**Kick-off: six-way fork comb busbar, single phase**

Panel builders wire a row of six surge arresters or breakers together with five wire links. That is slow, and links get left loose. We want an insulated comb busbar that joins the like terminals of all six devices in one go. It is sold at a fixed length and never cut. Plan for 100,000 a year.

**Terminals (given)**
- Six devices on a 35 mm rail, pitch 17.8 mm, row width 106.8 mm.
- Each takes a flat forked tongue 12 ± 0.2 mm wide and 1.2 to 1.6 mm thick, with a slot of 6.0 to 6.5 mm for an M6 screw.
- Screw axes lie 10 to 12 mm behind the housing face. The cavity is 17 mm deep.
- Screws are tightened to 2 to 4 N·m.

**Room at the housing face**
- 5 mm out from the face.
- Square to the tongue, from its underside: 16 mm on one side and 2 mm on the other, where cables enter.
- No longer than the row.

**Electrical**
- 415 V AC, 50 Hz, 80 A fed at one end, with at most 1.2 W lost.
- The common run must equal a 16 mm² copper conductor within 3%.
- Fault current 15 kA behind a 100 A fuse.
- The common run is insulated on every side except towards the devices. The insulation is self-extinguishing and withstands a 4.5 kV impulse. Any joint in it needs 6.3 mm of surface path from live metal.
- On the open side, panel builders keep other metal 5.5 mm away through air and 6.3 mm along surfaces.

**Use**
- Closed boards, air from -25 to +50 °C.
- Pushed home by hand, up to 150 N on the back at mid-height.
- With the screws tight, a 100 N snag parallel to the screws must not strip the insulation.
- It must handle as one piece, without rattle.

Processes and suppliers are open.

**Design reasoning**

**What the brief settles**

The terminals fix the forks almost entirely. What is left is how to carry 16 mm² past six terminals in a space 5 mm deep, and how to insulate the ends. The outer forks span 5 × 17.8 + 12 = 101 mm of a 106.8 mm row, so only 2.9 mm remains at each end.

The governing cases are:
- 80 A entering one outer fork and leaving at the other
- a 150 N push on the back
- a 100 N snag on the insulation
- heat and frost, because metal and plastic expand differently

**Getting 16 mm² past the terminals**

1. **The spine stands on edge and the forks turn 90° out of it.** A flat comb would need no bend. But 16 mm² in 1.4 mm strip is about 11.5 mm wide, and with 1.2 mm of wall and play on each side it would stand 13.9 mm out from the housings. The limit is 5 mm. On edge, the same copper uses the 16 mm of free height.

2. **Copper ETP, hard, unplated.** Aluminium needs about 1.6 times the section, or 26 mm². At the thickest tongue allowed, 1.6 mm, that is 16.3 mm high before any wall is added, which is over the limit.

3. **The strip is 1.4 mm thick.** At 1.2 mm the bar would fill the whole 16 mm of height. At 1.6 mm nothing is left for strip tolerance or burrs in the terminal.

4. **The gaps between forks run into the bend.** They stop 35° short of its upper end. The spine is then 10.3 mm of flat plus 1.16 mm of arc, and 11.46 × 1.4 = 16.0 mm². Stopped at the bend's upper end, the gaps would leave 10.3 × 1.4 = 14.4 mm², which is too little.

**Forks that suit every screw position**

5. **Reach 15.5 mm, slot 8.4 mm deep and 6.2 mm wide.** The sleeve's ends stand 0.2 mm proud and meet the housings first, so 15.3 mm enters the terminal. With the screw axis at 12 mm, the shank's far side is at 15 mm and the prongs still pass it. With the axis at 10 mm, its near side is at 7 mm and the slot bottom is at 6.9 mm. Tips rounded to 1 mm lead in.

6. **The terminal screws are the only fixing.** At 2 N·m an M6 screw gives about 2 / (0.2 × 0.006) = 1.7 kN. At a friction of 0.2, one screw holds about 330 N, more than any hand load here.

7. **The forks take the push.** The push acts 5.75 mm from the forks' mid-plane. The forks are weakest beside their slots, where 2 × 2.9 = 5.8 mm of width is left. If only three forks carry it, the stress there is 150 × 5.75 / (3 × 5.8 × 1.4² / 6) = 152 MPa. A push near one end may load only two, which makes 152 × 3 / 2 = 228 MPa. Half-hard copper may yield from about 180 MPa, so the strip is hard and yields at 250 MPa or more.

**Insulation with no seam at the ends**

8. **One sleeve section: roof, short front wall, long back wall and a lip under the bends.** The alternative is a moulded box with closed ends, pushed over the spine from above. It leaves the underside of the bends bare, and covering that adds a joint. A section with a lip has to slide on endwise, so it starts with open ends.

9. **The ends are formed from the sleeve itself.** Separate caps are the obvious choice, but a seam there needs 6.3 mm of surface path and only 2.9 mm is available lengthwise. A cap lapping the outside by more than 6.3 mm would add a wall on each side, and 3.8 + 2 × 1 = 5.8 mm exceeds the 5 mm depth. So each end is melted and upset into one solid wall, 1 mm thick. With the filled channel, that puts 1.7 mm of plastic beyond most of the spine's end; beside the bend there is the wall alone.

10. **Rigid, self-extinguishing PVC, 1 mm walls.** It extrudes well, can be reformed by heat and suits service to about 70 °C. The channel is 1.8 × 13.3 mm, which leaves 0.2 mm of play all round the comb for sliding. The sleeve is 3.8 mm thick and 15.3 mm high.

11. **The formed ends remove the play.** Over the last 2 mm the plastic closes into the channel and grips 1.3 mm of the spine. The lip rises 0.8 mm into the end wall's foot and bears under the end fork.

12. **The lip carries a snag.** Spread over six forks, 100 N is 1.4 N per mm of lip. With a 2.8 mm lever and a 1 mm wall, that is 1.4 × 2.8 / (1² / 6), about 23 MPa. PVC takes about 50 MPa briefly at room temperature, but much less when warm. The end walls tie the lip to the roof, so the sleeve cannot unhook.

**Making 100,000 a year**

- **Comb: progressive die from copper coil, then tumbled.** The blank lies across the strip, so the bend crosses the grain. The inner bend radius of 1.2 mm is above 0.8 of the thickness. The prongs are 2.9 mm wide, twice the thickness. The gap corners have a 0.7 mm radius so that the punches do not chip. The burr goes to the inside of the bend.
- **Sleeve: extruded profile, sawn overlong.** Each end needs about 59 mm³ for its wall and 23 mm³ to fill the channel. Divided by a section of 30 mm², that is 2.7 mm of extra length. The saw length is 102.4 + 2 × 2.7 = 107.8 mm.
- **Bought in:** copper strip and PVC compound. The push-on covers for unused forks are the only bought components.

**Putting it together**

1. Check the comb for pitch, fork angle and burrs.
2. Slide the sleeve on endwise. The spine's 4 mm × 45° upper corners lead it in, and the forks run along the 3.9 mm opening.
3. Centre the comb by its forks in a nest and close cold jaws on the sleeve.
4. Upset both ends with heated dies and let them cool in the dies.
5. Try the bar in a six-pin gauge, and test samples for insulation.
6. Pack it with four push-on covers.

**Check against the brief**

| Target | Verdict |
|---|---|
| 100,000 a year | Processes suit it; not costed |
| Tongue 12 mm wide, 1.2 to 1.6 mm thick, slot 6.0 to 6.5 mm | Met: 12, 1.4 and 6.2 mm |
| Pitch 17.8 mm | Met by the nominal size; gauged on every bar |
| Screw axes 10 to 12 mm, cavity 17 mm | Met at nominal sizes, with 0.1 and 0.3 mm to spare at the two ends of the range; forks enter 15.3 mm. The tolerances of comb, sleeve and forming must still be added up against the 0.1 mm |
| Screws at 2 to 4 N·m | Clamping to be tested at both torques |
| 5 mm out from the face | Met: 4.2 mm over the end walls |
| 16 mm and 2 mm from the tongue's underside | Met: 14.3 and 1.2 mm |
| Row width 106.8 mm | Met: 104.4 mm |
| Run equal to 16 mm² copper within 3% | Met at 16.0 mm² nominal; strip held to ± 0.03 mm moves it 2% |
| 1.2 W at 80 A | To be tested. The spine has 1.72 × 10⁻⁵ × 89 / 16 = 0.096 mΩ and loses 0.6 W cold; estimate 0.9 W warm with forks |
| 15 kA behind a 100 A fuse | To be tested. Two prongs have 8.1 mm², good for (115 × 8.1)², about 0.87 million A²s |
| Insulated except towards the devices, no short joint | Met: no joint |
| 415 V, 4.5 kV impulse | To be tested |
| Self-extinguishing | By choice of grade; to be tested |
| -25 to +50 °C | To be tested. Estimated rise 14 K, so 64 °C, without the heat of the devices' terminals. The buyer must give their temperature; above about 70 °C the sleeve needs another plastic. In frost the sleeve is stretched by 53 × 10⁻⁶ × 45 = 0.24%, about 7 MPa |
| 150 N push | Not met near the ends. Two forks that share a push there equally reach 228 MPa, and the strip yields at 250 MPa or more. But one fork alone would see 152 × 3 = 456 MPa, so the strip may yield once the outer fork takes more than 250 / 456 = 55%. Before release that share must be worked out, the bend tried for cracks and the bar tried with the full push at one end. If the share is higher, the bar needs a way to spread the push, which the model doesn't have |
| 100 N snag | To be tested. With the pull at mid-length, the estimate is 28 MPa and 1 mm of lift. A pull at one end and the strength of warm PVC must be worked out before release; if the lip is too weak, it must be thicker |
| No rattle | To be tested warm. There is no play at room temperature; 50 K warmer, each end slides out by about 0.14 mm of its 1.3 mm grip, which leaves some end play. If that rattles, the spine needs a notch for the plastic to lock into, which isn't drawn yet |

**Weak spots**

- The lip thins to about 0.7 mm under the end forks' outer edges, behind its rounded nose. This stays open until the snag at an end is worked out.
- The forks are bare, and the outer ones lie 1.7 mm inside the bar's ends. On that side, insulation depends on the device housings and the panel builder's distances.
- The slots leave only 0.1 mm on each side of a 6 mm shank, so the devices must sit true to pitch. The buyer must say how true they sit; the slot can grow to 6.5 mm, but that weakens the prongs.
- The sleeve cannot be taken off and refitted. A damaged bar is replaced whole.

**Forks left live**

An unused live fork can give a shock once the board is open. A bar joins at least two devices, so up to four forks can be left over, and four push-on covers come loose in the box. Each takes a 12 mm fork over its full 15.5 mm. The model doesn't include them yet, and their hold and insulation are to be tested. A fork whose cover is left off stays a danger, so the bar needs a printed warning, which it lacks so far.

design.py (build123d, millimetres) builds the pieces and their assembly, and ends with product, the parts list, where each made piece names the folder of its shop programs. Its other words: bodies: what moves as one, the first standing still; joins: how the copies of a body hold; order: each copy with the way it comes from, and how far; stands: false if it is held, hung or bolted down; mounted: what a wall, door or bench holds; set: formed after fitting; yearly: how many are made in a year; spec: the ratings, loads, sizes and flows of such a product; tools: tool points with their payload.

FILE: design.py
"""Single-phase fork comb busbar: a stamped copper comb in an extruded sleeve, whose ends are hot-formed shut over it."""
from build123d import *


# Forks: the comb fork for modular devices to DIN 43880, 12 wide at 17.8, slotted for an M6 terminal screw
WAYS = 6
PITCH = 17.8
FORK_W = 12
FORK_REACH = 15.5  # in front of the sleeve
SLOT_W = 6.2
SLOT_DEPTH = 8.4
TIP_R = 1

# Spine
COPPER = 1.4
BEND_R = 1.2
GAP_ANGLE = 35  # the gaps between the forks end this far short of the bend's upper end
NOTCH_R = 0.7  # keeps the punches' corners from chipping
LEAD_IN = 4  # chamfers the spine's upper corners, which lead it into the sleeve

# Sleeve
SLEEVE_L = 102.4  # between the end walls
SLEEVE_H = 15.3
OPENING = 3.9  # between the lip and the front wall
CORNER_R = 0.6
NOSE_R = 0.3
WALL = 1
INNER_R = 0.3
PLAY = 0.2  # all round the comb, as it slides in

# The sleeve's ends: its own walls, upset into one seamless end wall
END_T = 1
RIM = 0.2  # by which an end wall stands proud of the roof and walls
RIM_R = 0.5
FOOT_R = 1.4
LIP_RISE = 0.8  # the lip draws up into the end wall's foot
FORMED_L = 2  # this far in, the plastic closes on the copper and takes up its play

COMB_L = (WAYS - 1) * PITCH + FORK_W
CHANNEL_W = COPPER + 2 * PLAY
SLEEVE_T = CHANNEL_W + 2 * WALL
COMB_Z = WALL + PLAY
COMB_H = SLEEVE_H - 2 * COMB_Z  # leaves a spine of 16 mm2 above the gaps
TIP_Y = -SLEEVE_T / 2 - FORK_REACH
BEND_Y, BEND_Z = -COPPER / 2 - BEND_R, COPPER + BEND_R  # the bend's axis
FROM_TOP = (Align.CENTER, Align.MAX)


def make_comb():
    """The spine stands on edge along x; the forks lie on z = 0 and point to -y."""
    with BuildPart() as comb:
        with BuildSketch(Plane.YZ):
            with BuildLine():
                FilletPolyline((TIP_Y, COPPER / 2), (0, COPPER / 2), (0, COMB_H), radius=BEND_R + COPPER / 2)
            trace(line_width=COPPER)
        extrude(amount=COMB_L / 2, both=True)
        chamfer(comb.edges().filter_by(Axis.Y).group_by(Axis.Z)[-1], LEAD_IN)
        # Gaps between the forks, square to the strip where they end
        with BuildSketch(Plane(origin=(0, BEND_Y, BEND_Z)).rotated((90 - GAP_ANGLE, 0, 0))):
            with GridLocations(PITCH, 0, WAYS - 1, 1):
                RectangleRounded(PITCH - FORK_W, FORK_REACH, NOTCH_R, align=FROM_TOP)
        extrude(amount=FORK_REACH, both=True, mode=Mode.SUBTRACT)
        # Screw slots and rounded prongs
        with BuildSketch():
            with Locations((0, TIP_Y)), GridLocations(PITCH, 0, WAYS, 1):
                SlotOverall(2 * SLOT_DEPTH, SLOT_W, rotation=90)
        extrude(amount=COPPER, mode=Mode.SUBTRACT)
        fillet(comb.edges().filter_by(Axis.Z).group_by(Axis.Y)[0], TIP_R)
    return comb.part


def sleeve_section(rise=0):
    """A roof, a short front wall, a long back wall and a lip that runs forward under the bends, raised by rise."""
    with BuildSketch() as section:
        with Locations((0, SLEEVE_H)):
            RectangleRounded(SLEEVE_T, SLEEVE_H - rise, CORNER_R, align=FROM_TOP)
        with Locations((0, SLEEVE_H - WALL)):
            RectangleRounded(CHANNEL_W, SLEEVE_H - rise - 2 * WALL, INNER_R, align=FROM_TOP, mode=Mode.SUBTRACT)
        with Locations((0, WALL + OPENING)):
            Rectangle(SLEEVE_T, OPENING - rise, align=Align.MAX, mode=Mode.SUBTRACT)
        front = section.vertices().filter_by_position(Axis.X, -SLEEVE_T, -CHANNEL_W / 4)
        fillet(front.filter_by_position(Axis.Y, rise + WALL - NOSE_R, WALL + OPENING + NOSE_R), NOSE_R)
    return section.sketch


def make_sleeve():
    """As it is once both ends are formed over the comb."""
    inner, outer = Plane.YZ.offset(SLEEVE_L / 2 - FORMED_L), Plane.YZ.offset(SLEEVE_L / 2)
    with BuildPart() as sleeve:
        with BuildSketch(Plane.YZ):
            add(sleeve_section())
        extrude(amount=SLEEVE_L / 2 - FORMED_L)
        # The lip draws up under the end fork
        for plane, rise in ((inner, 0), (outer, LIP_RISE)):
            with BuildSketch(plane):
                add(sleeve_section(rise))
        loft()
        # The channel closes round the spine's end
        with BuildSketch(inner), Locations((0, SLEEVE_H - WALL)):
            Rectangle(CHANNEL_W, SLEEVE_H - 2 * WALL - OPENING - NOSE_R, align=FROM_TOP)
        extrude(amount=FORMED_L)
        # End wall
        with BuildSketch(outer) as end_wall:
            with Locations((0, SLEEVE_H + RIM)):
                Rectangle(SLEEVE_T + 2 * RIM, SLEEVE_H + RIM - LIP_RISE, align=FROM_TOP)
            fillet(end_wall.vertices().group_by(Axis.Y)[-1], CORNER_R + RIM)
            fillet(end_wall.vertices().group_by(Axis.Y)[0], FOOT_R)
        extrude(amount=END_T)
        fillet(sleeve.edges().group_by(Axis.X)[-1], RIM_R)
        mirror(about=Plane.YZ)
        with Locations((0, 0, COMB_Z)):
            add(make_comb(), mode=Mode.SUBTRACT)
    return sleeve.part


if __name__ == "__main__":
    comb, sleeve = make_comb(), make_sleeve()
    assembly = Compound(children=[
        Location((0, 0, COMB_Z)) * comb,  # Comb-1
        Location((0, 0, 0)) * sleeve,  # Sleeve-1
    ])

product = {
    "name": "Single-phase fork comb busbar, 6 ways, 16 mm2",
    "yearly": 100000,
    "pieces": {
        "Comb": {"folder": "comb", "material": "copper ETP", "finish": "copper"},  # hard strip, yielding at 250 MPa or more
        # A rigid, self-extinguishing grade
        "Sleeve": {"folder": "sleeve", "material": "PVC", "finish": "#c4bebc plastic", "set": True},
    },
    "bodies": {"bar": ["Sleeve-1", "Comb-1"]},
    "joins": [["Sleeve-1", "Comb-1", "stake"]],  # both ends are upset hot over the spine
    "order": [
        {"put": ["Comb-1"]},
        {"put": ["Sleeve-1"], "from": [1, 0, 0], "travel": SLEEVE_L + 2 * FORMED_L},
    ],
    "stands": False,
    "mounted": ["Comb-1"],  # the devices' terminal screws clamp its forks
    "spec": {
        "volts": 415, "amps": 80, "hz": 50, "ka": 15, "bil_kv": 4.5, "watts_lost": 0.9,
        "grams": 31,
        "size": [SLEEVE_L + 2 * END_T, SLEEVE_T / 2 + RIM - TIP_Y, SLEEVE_H + RIM],
        "mates": [["Comb-1", "comb fork"]],
        "swap": {"pull": [0, 1, 0], "grip": "Sleeve-1", "live": False, "tools": True},
        # A hand's full force on the back wall, with the forks home
        "loads": [{"on": "Sleeve-1", "newtons": 150, "way": [0, -1, 0], "at": [0, SLEEVE_T / 2, SLEEVE_H / 2]}],
    },
}
